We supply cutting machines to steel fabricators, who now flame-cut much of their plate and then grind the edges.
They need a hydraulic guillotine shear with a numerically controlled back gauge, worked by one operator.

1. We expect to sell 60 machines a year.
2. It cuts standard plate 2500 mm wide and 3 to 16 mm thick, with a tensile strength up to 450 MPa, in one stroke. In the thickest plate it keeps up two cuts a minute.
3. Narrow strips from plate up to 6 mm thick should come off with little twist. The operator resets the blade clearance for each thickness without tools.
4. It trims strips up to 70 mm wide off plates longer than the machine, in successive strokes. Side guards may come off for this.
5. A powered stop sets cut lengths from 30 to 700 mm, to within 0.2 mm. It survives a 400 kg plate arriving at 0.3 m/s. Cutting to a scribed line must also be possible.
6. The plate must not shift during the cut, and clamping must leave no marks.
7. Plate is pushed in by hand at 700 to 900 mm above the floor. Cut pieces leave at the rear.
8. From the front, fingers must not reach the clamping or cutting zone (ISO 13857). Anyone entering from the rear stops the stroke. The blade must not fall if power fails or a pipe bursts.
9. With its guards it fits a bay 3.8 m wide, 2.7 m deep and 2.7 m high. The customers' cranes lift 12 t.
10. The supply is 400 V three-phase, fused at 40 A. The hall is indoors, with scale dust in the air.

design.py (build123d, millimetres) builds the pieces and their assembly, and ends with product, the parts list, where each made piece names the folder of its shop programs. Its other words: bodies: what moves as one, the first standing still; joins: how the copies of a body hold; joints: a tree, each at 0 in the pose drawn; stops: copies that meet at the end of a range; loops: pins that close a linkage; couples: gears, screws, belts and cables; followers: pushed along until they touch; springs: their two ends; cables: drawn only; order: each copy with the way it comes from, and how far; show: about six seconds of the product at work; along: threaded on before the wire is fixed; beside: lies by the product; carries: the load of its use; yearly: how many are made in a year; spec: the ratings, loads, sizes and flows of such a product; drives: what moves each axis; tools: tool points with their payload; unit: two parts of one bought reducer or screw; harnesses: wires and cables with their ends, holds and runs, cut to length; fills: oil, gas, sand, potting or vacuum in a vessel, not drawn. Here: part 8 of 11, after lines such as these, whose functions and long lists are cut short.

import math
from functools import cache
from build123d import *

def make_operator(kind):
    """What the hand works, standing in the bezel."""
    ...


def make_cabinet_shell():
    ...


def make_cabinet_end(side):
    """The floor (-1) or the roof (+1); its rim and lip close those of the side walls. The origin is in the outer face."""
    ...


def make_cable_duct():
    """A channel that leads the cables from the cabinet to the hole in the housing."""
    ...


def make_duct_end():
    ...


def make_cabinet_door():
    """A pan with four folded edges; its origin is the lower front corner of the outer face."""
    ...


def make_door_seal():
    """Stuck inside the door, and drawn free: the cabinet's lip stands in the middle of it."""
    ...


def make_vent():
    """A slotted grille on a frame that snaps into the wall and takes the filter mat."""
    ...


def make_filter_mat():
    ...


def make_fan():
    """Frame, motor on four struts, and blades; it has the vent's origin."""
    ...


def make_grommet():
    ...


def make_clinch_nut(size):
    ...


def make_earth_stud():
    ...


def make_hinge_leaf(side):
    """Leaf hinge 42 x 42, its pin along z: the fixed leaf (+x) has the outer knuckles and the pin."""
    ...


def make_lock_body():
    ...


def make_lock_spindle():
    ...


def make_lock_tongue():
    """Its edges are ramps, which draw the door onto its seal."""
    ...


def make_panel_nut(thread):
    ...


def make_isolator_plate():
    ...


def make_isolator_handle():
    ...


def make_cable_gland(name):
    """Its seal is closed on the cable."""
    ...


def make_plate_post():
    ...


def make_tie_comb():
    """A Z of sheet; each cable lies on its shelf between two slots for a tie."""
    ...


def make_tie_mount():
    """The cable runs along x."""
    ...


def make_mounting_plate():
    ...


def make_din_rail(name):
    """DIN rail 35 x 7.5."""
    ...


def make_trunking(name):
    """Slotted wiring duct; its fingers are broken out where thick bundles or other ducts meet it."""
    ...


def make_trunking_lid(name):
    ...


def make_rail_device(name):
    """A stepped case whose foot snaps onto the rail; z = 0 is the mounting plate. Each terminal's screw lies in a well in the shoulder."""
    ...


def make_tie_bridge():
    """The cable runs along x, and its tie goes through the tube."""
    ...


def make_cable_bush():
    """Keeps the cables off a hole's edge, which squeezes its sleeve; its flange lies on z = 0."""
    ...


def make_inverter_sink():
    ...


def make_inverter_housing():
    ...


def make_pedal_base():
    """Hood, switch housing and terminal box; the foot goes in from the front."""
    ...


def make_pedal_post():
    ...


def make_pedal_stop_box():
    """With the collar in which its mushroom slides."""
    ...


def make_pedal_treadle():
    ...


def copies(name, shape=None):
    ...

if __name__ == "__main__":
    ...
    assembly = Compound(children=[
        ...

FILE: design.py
        *copies("Stop mushroom", make_operator("mushroom")),  # Stop mushroom
        *copies("Lamp lens", make_operator("lens")),  # Lamp lens
        *copies("Cabinet shell", make_cabinet_shell()),  # Cabinet shell
        *copies("Cabinet floor", make_cabinet_end(-1)),  # Cabinet floor
        *copies("Cabinet roof", make_cabinet_end(1)),  # Cabinet roof
        *copies("Cable duct", make_cable_duct()),  # Cable duct
        *copies("Duct end", make_duct_end()),  # Duct end
        *copies("Cabinet door", make_cabinet_door()),  # Cabinet door
        *copies("Hinge fixed leaf", make_hinge_leaf(1)),  # Hinge fixed leaf
        *copies("Hinge door leaf", make_hinge_leaf(-1)),  # Hinge door leaf
        *copies("Hinge screw"),  # Hinge screw
        *copies("Hinge nut", make_clinch_nut(5)),  # Hinge nut
        *copies("Door seal", make_door_seal()),  # Door seal
        *copies("Vent grille", make_vent()),  # Vent grille
        *copies("Vent mat", make_filter_mat()),  # Vent mat
        *copies("Fan grille", make_vent()),  # Fan grille
        *copies("Fan mat", make_filter_mat()),  # Fan mat
        *copies("Fan", make_fan()),  # Fan
        *copies("Grommet", make_grommet()),  # Grommet
        *copies("Earth stud", make_earth_stud()),  # Earth stud
        *copies("Earth screw"),  # Earth screw
        *copies("Lock body", make_lock_body()),  # Lock body
        *copies("Lock spindle", make_lock_spindle()),  # Lock spindle
        *copies("Lock tongue", make_lock_tongue()),  # Lock tongue
        *copies("Isolator plate", make_isolator_plate()),  # Isolator plate
        *copies("Isolator handle", make_isolator_handle()),  # Isolator handle
        *copies("Handle screw"),  # Handle screw
        *copies("Door nut", make_panel_nut(22)),  # Door nut
        *copies("Mains gland", make_cable_gland("Mains gland")),  # Mains gland
        *copies("Motor gland", make_cable_gland("Motor gland")),  # Motor gland
        *copies("Pedal gland", make_cable_gland("Pedal gland")),  # Pedal gland
        *copies("Curtain gland", make_cable_gland("Curtain gland")),  # Curtain gland
        *copies("Large lock nut", make_panel_nut(25)),  # Large lock nut
        *copies("Small lock nut", make_panel_nut(16)),  # Small lock nut
        *copies("Plate post", make_plate_post()),  # Plate post
        *copies("Mounting plate", make_mounting_plate()),  # Mounting plate
        *copies("Tie comb", make_tie_comb()),  # Tie comb
        *copies("Tie mount", make_tie_mount()),  # Tie mount
        *copies("Long DIN rail", make_din_rail("Long DIN rail")),  # Long DIN rail
        *copies("Short DIN rail", make_din_rail("Short DIN rail")),  # Short DIN rail
        *copies("Riser duct", make_trunking("Riser duct")),  # Riser duct
        *copies("Middle duct", make_trunking("Middle duct")),  # Middle duct
        *copies("Upper duct", make_trunking("Upper duct")),  # Upper duct
        *copies("Lower duct", make_trunking("Lower duct")),  # Lower duct
        *copies("Field duct", make_trunking("Field duct")),  # Field duct
        *copies("Long duct lid", make_trunking_lid("Riser duct")),  # Long duct lid
        *copies("Short duct lid", make_trunking_lid("Lower duct")),  # Short duct lid
        *copies("M4 button screw"),  # M4 button screw
        *copies("Isolator", make_rail_device("Isolator")),  # Isolator
        *copies("Pump breaker", make_rail_device("Pump breaker")),  # Pump breaker
        *copies("Gauge breaker", make_rail_device("Gauge breaker")),  # Gauge breaker
        *copies("Control breaker", make_rail_device("Control breaker")),  # Control breaker
        *copies("Power supply", make_rail_device("Power supply")),  # Power supply
        *copies("Safety relay", make_rail_device("Safety relay")),  # Safety relay
        *copies("Contactor", make_rail_device("Contactor")),  # Contactor
        *copies("Overload relay", make_rail_device("Overload relay")),  # Overload relay
        *copies("Star delta timer", make_rail_device("Star delta timer")),  # Star delta timer
        *copies("Valve relay", make_rail_device("Valve relay")),  # Valve relay
        *copies("Earth terminals", make_rail_device("Earth terminals")),  # Earth terminals
        *copies("Branch earth terminals", make_rail_device("Branch earth terminals")),  # Branch earth terminals
        *copies("Motor terminals", make_rail_device("Motor terminals")),  # Motor terminals
        *copies("Pedal terminals", make_rail_device("Pedal terminals")),  # Pedal terminals
        *copies("Fan terminals", make_rail_device("Fan terminals")),  # Fan terminals
        *copies("Terminal block", make_rail_device("Terminal block")),  # Terminal block
        *copies("Terminal pair", make_rail_device("Terminal pair")),  # Terminal pair
        *copies("End clip", make_rail_device("End clip")),  # End clip
        *copies("Inverter sink", make_inverter_sink()),  # Inverter sink
        *copies("Inverter housing", make_inverter_housing()),  # Inverter housing
        *copies("M4 cap screw"),  # M4 cap screw
        *copies("Pedal base", make_pedal_base()),  # Pedal base
        *copies("Pedal treadle", make_pedal_treadle()),  # Pedal treadle
        *copies("Pedal post", make_pedal_post()),  # Pedal post
        *copies("Pedal stop box", make_pedal_stop_box()),  # Pedal stop box
        *copies("Pedal mushroom", make_operator("mushroom")),  # Pedal mushroom
        *copies("Tie bridge", make_tie_bridge()),  # Tie bridge
        *copies("Cable bush", make_cable_bush()),  # Cable bush
    ])
